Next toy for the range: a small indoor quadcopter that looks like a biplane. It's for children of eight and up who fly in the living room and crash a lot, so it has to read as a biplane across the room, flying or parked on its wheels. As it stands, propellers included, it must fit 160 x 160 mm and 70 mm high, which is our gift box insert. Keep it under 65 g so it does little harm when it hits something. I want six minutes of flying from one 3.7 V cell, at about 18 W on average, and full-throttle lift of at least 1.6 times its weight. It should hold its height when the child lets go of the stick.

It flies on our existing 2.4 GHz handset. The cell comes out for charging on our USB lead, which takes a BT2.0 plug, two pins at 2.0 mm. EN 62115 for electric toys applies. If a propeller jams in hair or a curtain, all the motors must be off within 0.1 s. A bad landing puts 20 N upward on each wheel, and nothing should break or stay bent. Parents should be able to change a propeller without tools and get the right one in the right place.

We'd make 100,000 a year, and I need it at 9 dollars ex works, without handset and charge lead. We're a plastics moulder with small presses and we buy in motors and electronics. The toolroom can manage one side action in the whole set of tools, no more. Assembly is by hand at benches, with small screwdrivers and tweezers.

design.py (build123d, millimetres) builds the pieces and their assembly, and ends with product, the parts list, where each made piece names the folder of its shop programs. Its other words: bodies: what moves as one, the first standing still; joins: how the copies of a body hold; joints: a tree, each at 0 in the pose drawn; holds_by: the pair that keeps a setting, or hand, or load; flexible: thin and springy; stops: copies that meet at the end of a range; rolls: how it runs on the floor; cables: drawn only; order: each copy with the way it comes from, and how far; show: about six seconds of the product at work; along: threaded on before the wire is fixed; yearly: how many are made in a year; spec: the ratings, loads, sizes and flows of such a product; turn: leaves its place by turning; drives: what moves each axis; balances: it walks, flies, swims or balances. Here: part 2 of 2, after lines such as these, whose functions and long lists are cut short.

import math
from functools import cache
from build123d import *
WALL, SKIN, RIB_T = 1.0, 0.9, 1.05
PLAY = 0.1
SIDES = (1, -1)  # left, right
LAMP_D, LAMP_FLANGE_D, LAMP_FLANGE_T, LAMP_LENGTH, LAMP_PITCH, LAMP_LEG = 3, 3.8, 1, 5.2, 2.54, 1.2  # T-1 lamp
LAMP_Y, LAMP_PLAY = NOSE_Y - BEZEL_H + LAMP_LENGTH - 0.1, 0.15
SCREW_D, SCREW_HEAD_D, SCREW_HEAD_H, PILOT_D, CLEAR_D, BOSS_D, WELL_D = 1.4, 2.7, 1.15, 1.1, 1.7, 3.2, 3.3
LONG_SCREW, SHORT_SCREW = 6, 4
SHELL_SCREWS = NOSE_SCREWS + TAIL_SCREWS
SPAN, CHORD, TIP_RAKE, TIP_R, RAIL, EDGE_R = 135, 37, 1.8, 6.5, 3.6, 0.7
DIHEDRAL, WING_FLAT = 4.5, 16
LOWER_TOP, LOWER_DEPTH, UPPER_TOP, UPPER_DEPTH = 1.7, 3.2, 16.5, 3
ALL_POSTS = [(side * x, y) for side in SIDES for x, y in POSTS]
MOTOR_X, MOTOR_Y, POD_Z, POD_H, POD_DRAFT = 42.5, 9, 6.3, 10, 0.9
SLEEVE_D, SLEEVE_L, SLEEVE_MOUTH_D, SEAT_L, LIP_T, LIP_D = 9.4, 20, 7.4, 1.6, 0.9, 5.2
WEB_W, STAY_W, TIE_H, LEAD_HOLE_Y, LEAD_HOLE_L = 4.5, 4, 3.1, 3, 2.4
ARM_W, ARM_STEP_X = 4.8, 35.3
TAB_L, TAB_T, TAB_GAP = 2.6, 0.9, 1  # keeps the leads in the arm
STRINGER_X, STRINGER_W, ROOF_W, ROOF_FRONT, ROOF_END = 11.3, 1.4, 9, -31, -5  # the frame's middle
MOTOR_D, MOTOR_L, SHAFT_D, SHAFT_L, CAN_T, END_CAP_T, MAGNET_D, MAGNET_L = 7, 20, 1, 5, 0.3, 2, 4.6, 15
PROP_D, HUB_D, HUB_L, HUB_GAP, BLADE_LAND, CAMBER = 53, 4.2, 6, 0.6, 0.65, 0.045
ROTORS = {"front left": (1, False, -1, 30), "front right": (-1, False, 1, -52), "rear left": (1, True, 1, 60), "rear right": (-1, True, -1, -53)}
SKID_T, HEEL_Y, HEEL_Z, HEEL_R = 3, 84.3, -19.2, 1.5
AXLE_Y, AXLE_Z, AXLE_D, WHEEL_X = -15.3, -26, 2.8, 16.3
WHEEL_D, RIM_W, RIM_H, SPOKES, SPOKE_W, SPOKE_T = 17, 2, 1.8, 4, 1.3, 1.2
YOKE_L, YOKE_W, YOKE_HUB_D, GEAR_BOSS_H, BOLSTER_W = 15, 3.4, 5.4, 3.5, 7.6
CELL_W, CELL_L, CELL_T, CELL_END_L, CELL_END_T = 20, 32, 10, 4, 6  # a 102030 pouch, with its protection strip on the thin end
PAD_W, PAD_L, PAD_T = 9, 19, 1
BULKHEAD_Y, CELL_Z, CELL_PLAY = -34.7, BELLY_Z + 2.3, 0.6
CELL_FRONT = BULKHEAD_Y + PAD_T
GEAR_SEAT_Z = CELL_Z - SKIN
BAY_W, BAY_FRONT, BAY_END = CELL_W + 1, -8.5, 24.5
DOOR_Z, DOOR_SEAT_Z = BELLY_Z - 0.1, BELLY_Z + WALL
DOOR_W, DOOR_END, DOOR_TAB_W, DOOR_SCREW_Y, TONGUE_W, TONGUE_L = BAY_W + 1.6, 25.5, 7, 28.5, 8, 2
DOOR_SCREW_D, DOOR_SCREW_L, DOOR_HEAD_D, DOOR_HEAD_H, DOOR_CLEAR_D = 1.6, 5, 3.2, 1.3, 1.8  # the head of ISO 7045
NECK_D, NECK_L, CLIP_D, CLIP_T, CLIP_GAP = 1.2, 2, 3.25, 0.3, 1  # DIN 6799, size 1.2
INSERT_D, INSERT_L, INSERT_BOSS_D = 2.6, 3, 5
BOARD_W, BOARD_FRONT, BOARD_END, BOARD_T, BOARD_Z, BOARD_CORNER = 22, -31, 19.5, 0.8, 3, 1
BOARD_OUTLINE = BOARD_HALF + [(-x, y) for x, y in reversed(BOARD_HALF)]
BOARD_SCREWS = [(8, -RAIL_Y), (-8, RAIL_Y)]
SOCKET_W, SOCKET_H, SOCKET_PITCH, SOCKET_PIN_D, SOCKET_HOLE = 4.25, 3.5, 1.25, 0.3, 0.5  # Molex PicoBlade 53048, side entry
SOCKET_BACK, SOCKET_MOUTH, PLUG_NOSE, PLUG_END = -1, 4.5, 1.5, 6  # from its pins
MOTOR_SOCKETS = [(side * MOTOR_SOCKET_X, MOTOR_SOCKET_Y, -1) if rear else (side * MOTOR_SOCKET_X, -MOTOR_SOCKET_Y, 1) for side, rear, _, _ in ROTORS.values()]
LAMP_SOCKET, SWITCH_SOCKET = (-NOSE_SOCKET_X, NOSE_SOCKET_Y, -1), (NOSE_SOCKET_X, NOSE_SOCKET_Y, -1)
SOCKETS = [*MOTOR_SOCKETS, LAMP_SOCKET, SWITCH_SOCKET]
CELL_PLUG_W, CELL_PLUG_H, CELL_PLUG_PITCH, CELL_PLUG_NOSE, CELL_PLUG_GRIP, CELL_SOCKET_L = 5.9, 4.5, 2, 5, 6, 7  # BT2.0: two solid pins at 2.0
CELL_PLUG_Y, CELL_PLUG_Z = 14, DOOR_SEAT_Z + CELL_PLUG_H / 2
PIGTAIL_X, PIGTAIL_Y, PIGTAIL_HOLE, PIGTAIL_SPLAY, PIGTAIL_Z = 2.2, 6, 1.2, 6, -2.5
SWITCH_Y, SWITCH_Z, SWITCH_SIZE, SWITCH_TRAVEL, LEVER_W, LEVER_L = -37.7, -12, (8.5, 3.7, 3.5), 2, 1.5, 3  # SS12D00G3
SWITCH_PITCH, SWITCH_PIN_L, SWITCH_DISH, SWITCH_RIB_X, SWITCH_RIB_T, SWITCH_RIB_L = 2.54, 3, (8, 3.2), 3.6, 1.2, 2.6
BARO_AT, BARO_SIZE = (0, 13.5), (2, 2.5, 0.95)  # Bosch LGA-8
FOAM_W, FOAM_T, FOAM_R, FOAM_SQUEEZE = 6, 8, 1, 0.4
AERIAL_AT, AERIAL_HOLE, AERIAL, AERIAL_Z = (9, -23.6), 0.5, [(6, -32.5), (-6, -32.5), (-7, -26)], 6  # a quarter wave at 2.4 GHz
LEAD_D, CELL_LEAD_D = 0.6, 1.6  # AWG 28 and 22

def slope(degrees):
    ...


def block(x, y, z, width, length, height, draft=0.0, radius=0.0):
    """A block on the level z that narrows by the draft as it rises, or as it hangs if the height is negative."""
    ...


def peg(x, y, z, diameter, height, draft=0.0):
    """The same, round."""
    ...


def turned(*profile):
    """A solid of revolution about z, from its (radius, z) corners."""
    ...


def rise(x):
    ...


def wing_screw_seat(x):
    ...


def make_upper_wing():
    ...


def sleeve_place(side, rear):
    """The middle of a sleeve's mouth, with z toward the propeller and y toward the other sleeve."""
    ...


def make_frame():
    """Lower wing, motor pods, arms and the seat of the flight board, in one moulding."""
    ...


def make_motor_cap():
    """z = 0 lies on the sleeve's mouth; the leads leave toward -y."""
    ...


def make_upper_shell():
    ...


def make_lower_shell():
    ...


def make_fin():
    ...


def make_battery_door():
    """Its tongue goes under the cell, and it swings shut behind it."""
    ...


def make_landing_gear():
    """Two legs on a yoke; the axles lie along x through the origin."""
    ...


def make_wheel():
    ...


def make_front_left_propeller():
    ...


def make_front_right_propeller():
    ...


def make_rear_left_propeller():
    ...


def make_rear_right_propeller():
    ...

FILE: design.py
def make_motor_stator():
    """Can, magnet on its tube with a sintered bush at each end, and the end cap; z = 0 is the front face."""
    r, bush = MOTOR_D / 2, SHAFT_D / 2 + 0.02
    with BuildPart() as stator:
        add(turned((bush, 0.3), (1.3, 0.3), (1.3, 0), (r - 0.3, 0), (r, -0.3), (r, -MOTOR_L), (0, -MOTOR_L), (0, 0.8 - MOTOR_L), (0.8, 0.8 - MOTOR_L),
                   (0.8, END_CAP_T - MOTOR_L), (r - CAN_T, END_CAP_T - MOTOR_L), (r - CAN_T, -0.8), (1.3, -0.8), (1.3, -2), (MAGNET_D / 2, -2),
                   (MAGNET_D / 2, -MAGNET_L), (bush, -MAGNET_L), (bush, 1.5 - MAGNET_L), (0.8, 1.5 - MAGNET_L), (0.8, -1.5), (bush, -1.5)))
    return stator.part


def make_motor_rotor():
    """Shaft, self-supporting cup winding and commutator."""
    r, cup_in, cup_out, disc = SHAFT_D / 2, MAGNET_D / 2 + 0.2, MOTOR_D / 2 - CAN_T - 0.2, -MAGNET_L - 0.1
    with BuildPart() as rotor:
        add(turned((0, SHAFT_L), (r - 0.1, SHAFT_L), (r, SHAFT_L - 0.1), (r, disc), (cup_in, disc), (cup_in, -1.8), (cup_out, -1.8), (cup_out, disc - 1.2),
                   (0.75, disc - 1.2), (0.75, 0.9 - MOTOR_L), (0, 0.9 - MOTOR_L)))
    return rotor.part


# ---------------------------------------------------------------- electrics


def socket_pins(x, y, way):
    """Pins 1 and 2; they turn with the socket's mouth."""
    return [(x - way * side * SOCKET_PITCH / 2, y) for side in SIDES]


PIGTAIL_HOLES = [(side * PIGTAIL_X, PIGTAIL_Y) for side in SIDES]


def make_flight_board():
    with BuildPart() as board:
        with BuildSketch():
            Polygon(*BOARD_OUTLINE, align=None)
            with Locations(*BOARD_SCREWS):
                Circle(CLEAR_D / 2, mode=Mode.SUBTRACT)
            with Locations(*[pin for socket in SOCKETS for pin in socket_pins(*socket)]):
                Circle(SOCKET_HOLE / 2, mode=Mode.SUBTRACT)
            with Locations(*PIGTAIL_HOLES):
                Circle(PIGTAIL_HOLE / 2, mode=Mode.SUBTRACT)
            with Locations(AERIAL_AT):
                Circle(AERIAL_HOLE / 2, mode=Mode.SUBTRACT)
        extrude(amount=BOARD_T)
    return board.part


def plug_nose(width, height, y0, y1, z, more=0.0):
    """The part of a plug that enters its socket along y, with the rib that keys it."""
    y = (y0 + y1) / 2
    return block(0, y, z - (height - 1.2 + more) / 2, width - 1 + more, y1 - y0, height - 1.2 + more) + block(0, y, z, 1 + more, y1 - y0, 0.3 - (height + more) / 2)


def make_small_socket():
    """It hangs under the board from z = 0, with its mouth toward +y."""
    with BuildPart() as socket:
        add(block(0, (SOCKET_BACK + SOCKET_MOUTH) / 2, 0, SOCKET_W, SOCKET_MOUTH - SOCKET_BACK, -SOCKET_H))
        add(plug_nose(SOCKET_W, SOCKET_H, PLUG_NOSE, SOCKET_MOUTH, -SOCKET_H / 2, -0.02), mode=Mode.SUBTRACT)
        add([peg(x, y, 0, SOCKET_PIN_D, BOARD_T + 0.8) for x, y in socket_pins(0, 0, 1)])
    return socket.part


def make_small_plug():
    with BuildPart() as plug:
        add(plug_nose(SOCKET_W, SOCKET_H, PLUG_NOSE, PLUG_END, -SOCKET_H / 2))
        chamfer(plug.faces().sort_by(Axis.Y)[0].edges(), 0.12)
        add(block(0, PLUG_END - 0.4, -0.15, SOCKET_W, 0.8, 0.3 - SOCKET_H))
    return plug.part


def make_cell_socket():
    """It hangs on the board's pigtail; its mouth lies at y = 0 and faces forward."""
    with BuildPart() as socket:
        add(block(0, CELL_SOCKET_L / 2, -CELL_PLUG_H / 2, CELL_PLUG_W, CELL_SOCKET_L, CELL_PLUG_H))
        add(plug_nose(CELL_PLUG_W, CELL_PLUG_H, 0, CELL_PLUG_NOSE, 0, -0.02), mode=Mode.SUBTRACT)
    return socket.part


def make_cell_plug():
    with BuildPart() as plug:
        add(plug_nose(CELL_PLUG_W, CELL_PLUG_H, 0, CELL_PLUG_NOSE, 0))
        chamfer(plug.faces().sort_by(Axis.Y)[-1].edges(), 0.12)
        add(block(0, -CELL_PLUG_GRIP / 2, -CELL_PLUG_H / 2, CELL_PLUG_W, CELL_PLUG_GRIP, CELL_PLUG_H))
    return plug.part


def make_switch_body():
    """z = 0 is the face on which it sits; the lever points down and the pins up."""
    width, depth, height = SWITCH_SIZE
    with BuildPart() as body:
        add(block(0, 0, 0, width, depth, height))
        add(block(0, 0, 0.4, 3 * LEVER_W + SWITCH_TRAVEL, LEVER_W + 1.1, 2.1), mode=Mode.SUBTRACT)
        add(block(0, 0, 0, LEVER_W + SWITCH_TRAVEL + PLAY, LEVER_W + PLAY, 0.4), mode=Mode.SUBTRACT)
        add([block(k * SWITCH_PITCH, 0, height, 0.4, 0.6, SWITCH_PIN_L) for k in (-1, 0, 1)])
    return body.part


def make_switch_lever():
    with BuildPart() as lever:
        add(block(0, 0, 0.45, 3 * LEVER_W, LEVER_W + 1, 2))
        add(block(0, 0, -LEVER_L, LEVER_W, LEVER_W, LEVER_L + 1))
        chamfer(lever.edges().group_by(Axis.Z)[0], 0.2)
    return lever.part


def make_barometer():
    with BuildPart() as sensor:
        add(block(0, 0, 0, *BARO_SIZE, radius=0.15))
        add(peg(0.4, 0.6, BARO_SIZE[2], 0.3, -0.2), mode=Mode.SUBTRACT)
    return sensor.part


def make_barometer_foam():
    """Its adhesive face is stuck under the shell's crown, and its bare face presses on the sensor: open cells pass the pressure, and keep out draughts and light."""
    with BuildPart() as foam:
        add(block(0, 0, 0, FOAM_W, FOAM_W, FOAM_T, radius=FOAM_R))
    return foam.part


def make_cell_pad():
    """One lies on the bulkhead before the pouch, and one on the roof over it."""
    with BuildPart() as pad:
        add(block(0, 0, 0, PAD_W, PAD_L, PAD_T, radius=FOAM_R))
    return pad.part


def make_cell():
    """Pouch cell; its protection strip lies under the tape at the aft end."""
    with BuildPart() as cell:
        add(block(0, (CELL_L - CELL_END_L) / 2, 0, CELL_W, CELL_L - CELL_END_L, CELL_T))
        fillet(cell.edges().filter_by(Axis.Y), 1.5)
        fillet([e for f in cell.faces().filter_by(Plane.XZ) for e in f.edges()], 0.5)
        add(block(0, CELL_L - CELL_END_L / 2, 0.5, CELL_W - 2, CELL_END_L, CELL_END_T))
    return cell.part


def make_nose_lamp():
    with BuildPart() as lamp:
        add(peg(0, 0, 0, LAMP_D, LAMP_LENGTH))
        fillet(lamp.edges().sort_by(Axis.Z)[-1], LAMP_D / 2 - 0.1)
        add(peg(0, 0, 0, LAMP_FLANGE_D, LAMP_FLANGE_T))
        add([block(side * LAMP_PITCH / 2, 0, 0, 0.5, 0.5, -LAMP_LEG) for side in SIDES])
    return lamp.part


def screw(length):
    r, head = SCREW_D / 2, SCREW_HEAD_D / 2
    with BuildPart() as made:
        add(turned((0, -length), (0.15, -length), (r, 1.12 - length), (r, 0), (head, 0), (head, 0.67), (0.95, SCREW_HEAD_H), (0, SCREW_HEAD_H)))
        for size in ((1.5, 0.35), (0.35, 1.5)):
            add(block(0, 0, SCREW_HEAD_H, *size, -0.6), mode=Mode.SUBTRACT)
    return made.part


def make_long_screw():
    return screw(LONG_SCREW)


def make_short_screw():
    return screw(SHORT_SCREW)


def make_door_screw():
    """A captive screw: the clip rides on its neck, behind the thread."""
    r, head, neck = DOOR_SCREW_D / 2, DOOR_HEAD_D / 2, NECK_D / 2
    with BuildPart() as made:
        add(turned((0, -DOOR_SCREW_L), (r - 0.2, -DOOR_SCREW_L), (r, 0.2 - DOOR_SCREW_L), (r, -NECK_L), (neck, -NECK_L), (neck, 0),
                   (head, 0), (head, 0.58), (1, DOOR_HEAD_H), (0, DOOR_HEAD_H)))
        for size in ((1.7, 0.4), (0.4, 1.7)):
            add(block(0, 0, DOOR_HEAD_H, *size, -0.7), mode=Mode.SUBTRACT)
    return made.part


def make_door_clip():
    """Open toward -y."""
    with BuildPart() as clip:
        with BuildSketch():
            Circle(CLIP_D / 2)
            Circle(NECK_D / 2, mode=Mode.SUBTRACT)
            Polygon((-CLIP_GAP / 2, 0), (-CLIP_GAP / 2, -NECK_D / 2), (-CLIP_GAP, -CLIP_D / 2), (CLIP_GAP, -CLIP_D / 2), (CLIP_GAP / 2, -NECK_D / 2), (CLIP_GAP / 2, 0),
                    align=None, mode=Mode.SUBTRACT)
        extrude(amount=CLIP_T)
    return clip.part


def make_door_insert():
    with BuildPart() as insert:
        add(peg(0, 0, 0, INSERT_D, -INSERT_L))
        add(peg(0, 0, 0, DOOR_SCREW_D, -INSERT_L), mode=Mode.SUBTRACT)
    return insert.part


# ---------------------------------------------------------------- stance: on both wheels and the skid's heel

HEEL = Vector(HEEL_Y - AXLE_Y, HEEL_Z - AXLE_Z)
PITCH = math.atan2(HEEL.Y, HEEL.X) + math.asin((WHEEL_D / 2 - HEEL_R) / HEEL.length)
STANCE = Pos(0, 0, WHEEL_D / 2 - AXLE_Z * math.cos(PITCH) + AXLE_Y * math.sin(PITCH)) * Rot(-math.degrees(PITCH), 0, 0)
UNDER = Rot(180, 0, 0)


def motor_place(side, rear):
    return STANCE * sleeve_place(side, rear) * Pos(0, 0, SLEEVE_L - LIP_T)


def propeller_place(name):
    side, rear, _, angle = ROTORS[name]
    return motor_place(side, rear) * Pos(0, 0, HUB_GAP) * Rot(180 * rear, 0, 0) * Rot(0, 0, angle)


if __name__ == "__main__":
    stator, rotor, cap, wheel = make_motor_stator(), make_motor_rotor(), make_motor_cap(), make_wheel()
    small_socket, small_plug, long_screw, short_screw = make_small_socket(), make_small_plug(), make_long_screw(), make_short_screw()
    pad = make_cell_pad()
    pods = [(side, rear) for side, rear, _, _ in ROTORS.values()]
    small_places = [STANCE * Pos(x, y, BOARD_Z) * Rot(0, 0, 90 - 90 * way) for x, y, way in SOCKETS]
    assembly = Compound(children=[
        STANCE * make_frame(),  # Frame-1
        STANCE * make_upper_wing(),  # Upper wing-1
        STANCE * make_lower_shell(),  # Lower shell-1
        STANCE * make_upper_shell(),  # Upper shell-1
        STANCE * make_fin(),  # Fin-1
        STANCE * make_battery_door(),  # Battery door-1
        STANCE * Pos(0, AXLE_Y, AXLE_Z) * make_landing_gear(),  # Landing gear-1
        *[STANCE * Pos(side * WHEEL_X, AXLE_Y, AXLE_Z) * Rot(0, 90, 0) * Rot(0, 0, 15) * wheel for side in SIDES],  # Wheel
        *[motor_place(1, rear) * stator for rear in (False, True)],  # Motor stator
        *[motor_place(1, rear) * rotor for rear in (False, True)],  # Motor rotor
        *[motor_place(-1, rear) * stator for rear in (False, True)],  # CCW motor stator
        *[motor_place(-1, rear) * rotor for rear in (False, True)],  # CCW motor rotor
        *[STANCE * sleeve_place(*pod) * UNDER * cap for pod in pods],  # Motor cap
        propeller_place("front left") * make_front_left_propeller(),  # Front left propeller-1
        propeller_place("front right") * make_front_right_propeller(),  # Front right propeller-1
        propeller_place("rear left") * make_rear_left_propeller(),  # Rear left propeller-1
        propeller_place("rear right") * make_rear_right_propeller(),  # Rear right propeller-1
        STANCE * Pos(0, 0, BOARD_Z) * make_flight_board(),  # Flight board-1
        *[place * small_socket for place in small_places],  # Small socket
        *[place * small_plug for place in small_places],  # Small plug
        STANCE * Pos(0, CELL_PLUG_Y, CELL_PLUG_Z) * make_cell_socket(),  # Cell socket-1
        STANCE * Pos(0, CELL_PLUG_Y, CELL_PLUG_Z) * make_cell_plug(),  # Cell plug-1
        STANCE * Pos(0, SWITCH_Y, SWITCH_Z) * make_switch_body(),  # Switch body-1
        STANCE * Pos(-SWITCH_TRAVEL / 2, SWITCH_Y, SWITCH_Z) * make_switch_lever(),  # Switch lever-1
        STANCE * Pos(*BARO_AT, BOARD_Z + BOARD_T) * make_barometer(),  # Barometer-1
        STANCE * Pos(*BARO_AT, BOARD_Z + BOARD_T - FOAM_SQUEEZE) * make_barometer_foam(),  # Barometer foam-1
        STANCE * Pos(0, CELL_FRONT, CELL_Z + CELL_T / 2) * Rot(90, 0, 90) * pad,  # Cell pad-1
        STANCE * Pos(0, (ROOF_FRONT + ROOF_END) / 2, LOWER_TOP - LOWER_DEPTH - PAD_T) * pad,  # Cell pad-2
        STANCE * Pos(0, CELL_FRONT, CELL_Z) * make_cell(),  # Cell-1
        STANCE * Pos(0, LAMP_Y, 0) * Rot(90, 0, 0) * make_nose_lamp(),  # Nose lamp-1
        *[STANCE * Pos(x, y, z - WALL) * UNDER * long_screw for x, y, z in SHELL_SCREWS],  # Long screw
        *[STANCE * Pos(x, y, wing_screw_seat(x)) * UNDER * long_screw for x, y in ALL_POSTS],  # Long screw
        *[STANCE * Pos(x, y, BOARD_Z + BOARD_T) * short_screw for x, y in BOARD_SCREWS],  # Short screw
        STANCE * Pos(0, AXLE_Y, GEAR_SEAT_Z - GEAR_BOSS_H - WALL) * UNDER * short_screw,  # Short screw-3
        STANCE * Pos(0, DOOR_SCREW_Y, DOOR_SEAT_Z + CLIP_T) * UNDER * make_door_insert(),  # Door insert-1
        STANCE * Pos(0, DOOR_SCREW_Y, DOOR_Z) * UNDER * make_door_screw(),  # Door screw-1
        STANCE * Pos(0, DOOR_SCREW_Y, DOOR_SEAT_Z) * make_door_clip(),  # Door clip-1
    ])


def at(x, y, z):
    return list((STANCE * Pos(x, y, z)).position)


def toward(x, y, z):
    return list(Vector(x, y, z).rotate(Axis.X, -math.degrees(PITCH)))


def lead(colour, diameter, *corners):
    """A wire along these corners, each bent on a radius of a good three diameters."""
    points = [Vector(*corner) for corner in corners]
    ways = [(b - a).normalized() for a, b in zip(points, points[1:])]
    through = [(points[0], ways[0])]
    for corner, before, after in zip(points[1:], ways, ways[1:]):
        back = max(3.35 * diameter * slope(before.get_angle(after) / 2), 0.5)
        through += [(corner - before * back, before), (corner + after * back, after)]
    through.append((points[-1], ways[-1]))
    return {"d": diameter, "finish": f"{colour} plastic", "through": [["airframe", at(*point), toward(*way)] for point, way in through]}


def plug_end(socket, side):
    """Where a lead enters a small plug, at the pin on that side."""
    x, y, way = socket
    return x + side * SOCKET_PITCH / 2, y + way * PLUG_END, BOARD_Z - SOCKET_H / 2


def clockwise(name):
    """The hand of this rotor's motor, as seen on its shaft."""
    _, rear, sense, _ = ROTORS[name]
    return (sense < 0) != rear


def motor_leads(name):
    """Out under the cap, through the web, along the arm and into the plug, with which the motor is bought.

    Plus is pin 1 of every motor's keyed plug: red on a clockwise motor, white on a counter-clockwise one.
    """
    side, rear, _, _ = ROTORS[name]
    aft, socket, leads = 1 if rear else -1, MOTOR_SOCKETS[list(ROTORS).index(name)], []
    colours = ("red", "blue") if clockwise(name) else ("white", "black")
    for k, colour in enumerate(colours[:: side * aft]):  # the outer pin's lead first
        x, y, z = side * (MOTOR_X + (k - 0.5) * 0.7), aft * (0.93 - k * 0.62), POD_Z + aft * (POD_H / 2 + 0.45)
        end = plug_end(socket, side * (1 - 2 * k))
        in_arm = LOWER_TOP - (WALL + LOWER_DEPTH - TAB_T) / 2
        in_pod = [(x, LEAD_HOLE_Y, z), (x, y, in_arm + rise(ARM_STEP_X))] if rear else [(x, y, z)]
        leads.append(lead(colour, LEAD_D, (x, aft * (MOTOR_Y - MOTOR_D / 2 + 0.05), z), *in_pod, (side * ARM_STEP_X, y, in_arm + rise(ARM_STEP_X)),
                          (side * WING_FLAT, y, in_arm), (end[0], y, in_arm), end))
    return leads


def lamp_lead(side, colour):
    """Back over the bulkhead, between the ribs that hold the switch."""
    end, leg = plug_end(LAMP_SOCKET, side), (side * LAMP_PITCH / 2, LAMP_Y + LAMP_LEG, 0)
    return lead(colour, LEAD_D, leg, (leg[0], SWITCH_Y + 0.8, -0.3), end)


def switch_lead(pin, side):
    """Up out of the chin from the switch's middle pin, or the one that it closes to."""
    start, end = (pin * SWITCH_PITCH, SWITCH_Y, SWITCH_Z + SWITCH_SIZE[2] + SWITCH_PIN_L), plug_end(SWITCH_SOCKET, side)
    return lead("yellow", LEAD_D, start, (*start[:2], end[2] + 0.5), end)


def cell_lead(side, colour):
    """From the protection strip to the cell's plug."""
    x = side * CELL_PLUG_PITCH / 2
    return lead(colour, CELL_LEAD_D, (x, CELL_FRONT + CELL_L, CELL_PLUG_Z + 1), (x, CELL_PLUG_Y - CELL_PLUG_GRIP, CELL_PLUG_Z))


def pigtail(side, colour):
    """Soldered in the board and stowed in a loop. It is 35 long, so that socket and plug hang 17 outside the belly, where both are pinched."""
    x, start = side * CELL_PLUG_PITCH / 2, CELL_PLUG_Y + CELL_SOCKET_L
    turn = start + 3.5 * CELL_LEAD_D
    return lead(colour, CELL_LEAD_D, (x, start, CELL_PLUG_Z), (x, turn, CELL_PLUG_Z), (side * PIGTAIL_SPLAY, turn, PIGTAIL_Z),
                (side * PIGTAIL_X, PIGTAIL_Y, PIGTAIL_Z), (side * PIGTAIL_X, PIGTAIL_Y, BOARD_Z))


def moulded(name, material="ABS", finish="#ffd91f plastic"):
    return {"folder": name.lower().replace(" ", "_"), "material": material, "finish": finish}


def put(copies, way, travel):
    return {"put": copies, "from": toward(*way), "travel": travel}


def copies_of(piece, count):
    return [f"{piece}-{k}" for k in range(1, count + 1)]


UP, DOWN = (0, 0, 1), (0, 0, -1)
MOTORS = [(k, name, *ROTORS[name][:3]) for k, name in enumerate(ROTORS, 1)]
STATOR, ROTOR = ({name: f"{'Motor' if clockwise(name) else 'CCW motor'} {part}-{1 + rear}" for _, name, _, rear, _ in MOTORS} for part in ("stator", "rotor"))
WHEELS = list(zip(("left wheel", "right wheel"), copies_of("Wheel", 2), SIDES))
MOTOR = "coreless DC motor 720, 7 x 20 mm, 3.7 V 2 A, 45000 rpm, 1 mm shaft"
CW_MOTOR, CCW_MOTOR = f"{MOTOR}, clockwise, red and blue leads", f"{MOTOR}, counter-clockwise, white and black leads"
SWITCH = "slide switch SS12D00G3, 50 V 0.5 A, leads and plug on"
FULL_RPM = 30000
DOOR_SWING = 8


def spin(degrees):
    return {f"{name} rotor": sense * degrees for _, name, _, _, sense in MOTORS}


product = {
    "name": "H95 biplane toy quadcopter",
    "yearly": 100000,
    "pieces": {
        **{name: moulded(name) for name in ("Frame", "Upper wing", "Lower shell", "Upper shell", "Fin", "Battery door", "Wheel", "Motor cap")},
        "Landing gear": moulded("Landing gear", "acetal (POM)"),
        **{f"{name.capitalize()} propeller": moulded(f"{name} propeller", "PP", "black plastic") for name in ROTORS},
        "Flight board": {"folder": "flight_board", "material": "FR4", "finish": "green plastic"},
        "Barometer foam": {"folder": "barometer_foam", "material": "foam", "finish": "black foam"},
        "Cell pad": {"folder": "cell_pad", "material": "foam", "finish": "black foam"},
        "Motor stator": {"bought": CW_MOTOR, "material": "steel", "finish": "nickel steel", "grams": 2.5},
        "Motor rotor": {"bought": CW_MOTOR, "material": "steel", "finish": "copper", "grams": 0.5},
        "CCW motor stator": {"bought": CCW_MOTOR, "material": "steel", "finish": "nickel steel", "grams": 2.5},
        "CCW motor rotor": {"bought": CCW_MOTOR, "material": "steel", "finish": "copper", "grams": 0.5},
        "Cell": {"bought": "LiPo pouch cell 102030, 3.7 V 500 mAh 20C, 32 long with its protection circuit against overcharge, deep discharge and short circuit, leads and plug on",
                 "material": "aluminium laminate", "finish": "silver plastic", "grams": 13},
        "Cell socket": {"bought": "battery socket BT2.0 on an AWG 22 pigtail, 2 solid pins at 2.0 mm, 9 A", "material": "PA6", "finish": "white plastic", "grams": 0.15},
        "Cell plug": {"bought": "battery plug BT2.0, 2 pins at 2.0 mm, keyed, 9 A", "material": "PA6", "finish": "white plastic", "grams": 0.15},
        "Small socket": {"bought": "socket Molex PicoBlade 53048-0210, side entry, 2 pins at 1.25 mm, 2 A", "material": "PA6", "finish": "white plastic", "grams": 0.06},
        "Small plug": {"bought": "plug Molex PicoBlade 51021-0200, keyed, 2 A on AWG 28", "material": "PA6", "finish": "white plastic", "grams": 0.05},
        "Switch body": {"bought": SWITCH, "material": "steel", "finish": "nickel steel", "grams": 0.25},
        "Switch lever": {"bought": SWITCH, "material": "PA6", "finish": "black plastic", "grams": 0.05},
        "Barometer": {"bought": "pressure sensor Bosch BMP280, 2 x 2.5 mm, 3 V", "material": "steel", "finish": "nickel steel", "grams": 0.01},
        "Nose lamp": {"bought": "LED 3 mm white, 3 V 20 mA, legs cropped, leads and plug on", "material": "epoxy", "finish": "clear", "grams": 0.1},
        "Long screw": {"bought": f"TAPPING {SCREW_D}x{LONG_SCREW}"},
        "Short screw": {"bought": f"TAPPING {SCREW_D}x{SHORT_SCREW}"},
        "Door screw": {"bought": f"captive pan head screw M{DOOR_SCREW_D} x {DOOR_SCREW_L}, cross recess, neck {NECK_D} x {NECK_L}", "material": "steel", "finish": "zinc steel",
                       "threads": [{"male": True, "d": DOOR_SCREW_D, "pitch": 0.35, "from": [0, 0, -NECK_L], "to": [0, 0, -DOOR_SCREW_L]}]},
        "Door clip": {"bought": f"E-clip for a {NECK_D} groove, DIN 6799", "material": "spring steel", "finish": "blackened steel", "flexible": True},
        "Door insert": {"bought": f"INSERT M{DOOR_SCREW_D}x{INSERT_L}"},
    },
    "bodies": {
        "airframe": ["Frame-1"],
        **{f"{name} rotor": [ROTOR[name], f"{name.capitalize()} propeller-1"] for name in ROTORS},
        **{name: [copy] for name, copy, _ in WHEELS},
        "switch": ["Switch lever-1"],
    },

    "joins": [
        ["Fin-1", "Upper shell-1", "snap"],
        ["Door insert-1", "Lower shell-1", "press"],  # moulded in, and held by its knurl
        ["Door clip-1", "Door screw-1", "snap"],
        ["Barometer foam-1", "Upper shell-1", "glue"],
        ["Cell pad-1", "Lower shell-1", "glue"],
        ["Cell pad-2", "Frame-1", "glue"],
        ["Cell plug-1", "Cell socket-1", "press"],  # this and the small plugs hold by their contacts' friction
        *[[STATOR[name], "Frame-1", "press"] for name in ROTORS],  # lips and cap take the thrust
        *[[f"Motor cap-{k}", "Frame-1", "snap"] for k, *_ in MOTORS],
        *[[f"{name.capitalize()} propeller-1", ROTOR[name], "press"] for name in ROTORS],
        *[[copy, "Landing gear-1", "snap"] for _, copy, _ in WHEELS],
        *[[copy, "Flight board-1", "solder"] for copy in (*copies_of("Small socket", 6), "Barometer-1")],
        *[[*pair, "press"] for pair in zip(copies_of("Small plug", 6), copies_of("Small socket", 6))],
    ],
    "joints": [
        *[{"name": f"{name} rotor", "type": "hinge", "on": "airframe", "moves": f"{name} rotor", "at": list(motor_place(side, rear).position), "axis": toward(*UP)}
          for _, name, side, rear, _ in MOTORS],
        *[{"name": name, "type": "hinge", "on": "airframe", "moves": name, "at": at(side * WHEEL_X, AXLE_Y, AXLE_Z), "axis": [1, 0, 0]} for name, _, side in WHEELS],
        {"name": "power", "type": "slide", "on": "airframe", "moves": "switch", "at": at(0, SWITCH_Y, SWITCH_Z), "axis": [1, 0, 0],
         "range": [0, SWITCH_TRAVEL], "holds_by": ["Switch lever-1", "Switch body-1"]},
    ],
    "stops": [{"joint": "power", "at": end, "between": ["Switch lever-1", "Switch body-1"]} for end in (0, SWITCH_TRAVEL)],
    # Direct drives. Full throttle gives 1.5 mN m at 2 A, and 30 g of thrust in front and 25 g behind, in the front rotor's wash.
    # With its leads it weighs 59 g and balances 0.4 ahead of the arms: hover takes 0.77 mN m of a front motor and 0.85 of a rear one, and full thrust in trim is 1.8 x the weight.
    "drives": [{"joint": f"{name} rotor", "by": [STATOR[name], ROTOR[name]], "rated": 0.0009, "peak": 0.0015, "speed": 6 * FULL_RPM, "brake": False} for name in ROTORS],
    "balances": True,
    "rolls": {"along": [0, -1, 0], "wheels": [[name, copy] for name, copy, _ in WHEELS]},
    # VBAT, 3.7 V, 8 A at full throttle (the cell gives 10): cell, its two leads and plug, the socket and its pigtail into J1, the board's planes.
    #   Each motor: VBAT, socket J2 to J5, two leads through its arm, a low-side MOSFET (Q1 to Q4, 5 A, 20 A in pulses, with a flyback diode) and a shunt (R11 to R14).
    #   U1 reads each shunt in every pulse and holds that motor to 2 A; a blocked rotor (0.62 ohm, 6 A) stops all four within 50 ms, by the firmware
    # VSW, 3.7 V, 80 mA: VBAT through J7, two leads and the slide switch. It feeds the regulator U5 and, through J6 and two leads, the nose lamp (Q5, 17 mA).
    # +3V0, 60 mA, from U5: the controller U1, the radio U2 with its wire aerial, the inertial sensor U3 and the barometer U4.
    # Stop: the handset's stop key, a lost link or the switch leaves all four gates pulled low; the first two act through the firmware
    "cables": [
        *[wire for name in ROTORS for wire in motor_leads(name)],
        *[wire(side, colour) for wire in (cell_lead, pigtail, lamp_lead) for side, colour in zip(SIDES, ("black", "red"))],
        switch_lead(0, -1),
        switch_lead(1, 1),
        lead("grey", LEAD_D, (*AERIAL_AT, BOARD_Z + BOARD_T), *[(x, y, AERIAL_Z) for x, y in (AERIAL_AT, *AERIAL)]),
    ],
    "order": [
        {"group": "electronics", "steps": [
            {"put": ["Flight board-1"]},
            put(["Barometer-1"], UP, 8),
            put(copies_of("Small socket", 6), DOWN, 8)]},
        {"group": "chassis", "steps": [
            {"put": ["Frame-1"]},
            *[put([STATOR[name], ROTOR[name]], UP if rear else DOWN, 35) for _, name, _, rear, _ in MOTORS],
            *[put([f"Motor cap-{k}"], UP if rear else DOWN, 15) for k, _, _, rear, _ in MOTORS],
            put(["@electronics"], UP, 40),
            put(copies_of("Short screw", 2), UP, 10),
            *[{"put": [f"Small plug-{k}"], "path": [toward(0, way * 3.5, 0), toward(0, 0, -15)]} for k, (_, _, way) in enumerate(MOTOR_SOCKETS, 1)],
            put(["Cell pad-2"], DOWN, 15)]},
        {"group": "top", "steps": [{"put": ["Upper shell-1"]}, put(["Fin-1"], UP, 20), put(["Barometer foam-1"], DOWN, 25)]},
        {"group": "undercarriage", "steps": [{"put": ["Landing gear-1"]}, *[put([copy], (side, 0, 0), 10) for _, copy, side in WHEELS]]},
        {"group": "door", "steps": [{"put": ["Battery door-1"]}, put(["Door screw-1"], DOWN, 10), put(["Door clip-1"], (0, 1, 0), 8)]},
        {"put": ["Lower shell-1"]},
        put(["Door insert-1"], DOWN, 10),  # done in the mould: the shell comes to the bench with it
        {"put": ["Cell pad-1"], "path": [toward(0, 3, 0), toward(0, 0, 20)]},
        put(["Switch body-1", "Switch lever-1"], UP, 20),
        put(["@chassis"], UP, 35),
        *[{"put": [copy], "path": [toward(0, -3.5, 0), toward(0, 0, 15)]} for copy in copies_of("Small plug", 6)[4:]],
        put(["Nose lamp-1"], UP, 10),
        put(["@top"], UP, 40),
        put(copies_of("Long screw", len(SHELL_SCREWS)), DOWN, 30),
        put(["Upper wing-1"], UP, 25),
        put(copies_of("Long screw", len(SHELL_SCREWS) + len(ALL_POSTS))[len(SHELL_SCREWS):], DOWN, 15),
        put(["@undercarriage"], DOWN, 15),
        put(["Short screw-3"], DOWN, 15),
        *[put([f"{name.capitalize()} propeller-1"], DOWN if rear else UP, 10) for _, name, _, rear, _ in MOTORS],
        {"put": ["Cell-1"], "path": [toward(0, (BAY_FRONT + BAY_END - CELL_L) / 2 - CELL_FRONT, 0), toward(0, 0, -25)]},
        {"group": "connector", "steps": [{"put": ["Cell socket-1"]}, put(["Cell plug-1"], (0, -1, 0), 8)]},
        put(["@connector"], DOWN, 15),
        {"put": ["@door"], "turn": {"at": at(0, BAY_FRONT, DOOR_SEAT_Z), "axis": [1, 0, 0], "angle": -DOOR_SWING},
         "path": [toward(0, TONGUE_L + 0.5, -(TONGUE_L + 0.5) * slope(DOOR_SWING)), toward(0, 0, -25)]},
    ],
    "show": [
        {"move": {"power": SWITCH_TRAVEL}, "seconds": 0.5},
        {"light": True, "seconds": 0.5},
        {"move": spin(720), "seconds": 1.5},
        {"move": {**spin(4320), "roll": 120}, "seconds": 3, "steady": True},
        {"move": spin(5040), "seconds": 1},
    ],
    "spec": {"size": [SPAN, None, None], "grams": 55, "volts": 3.7, "watts": 18, "run_hours": 0.1},
}
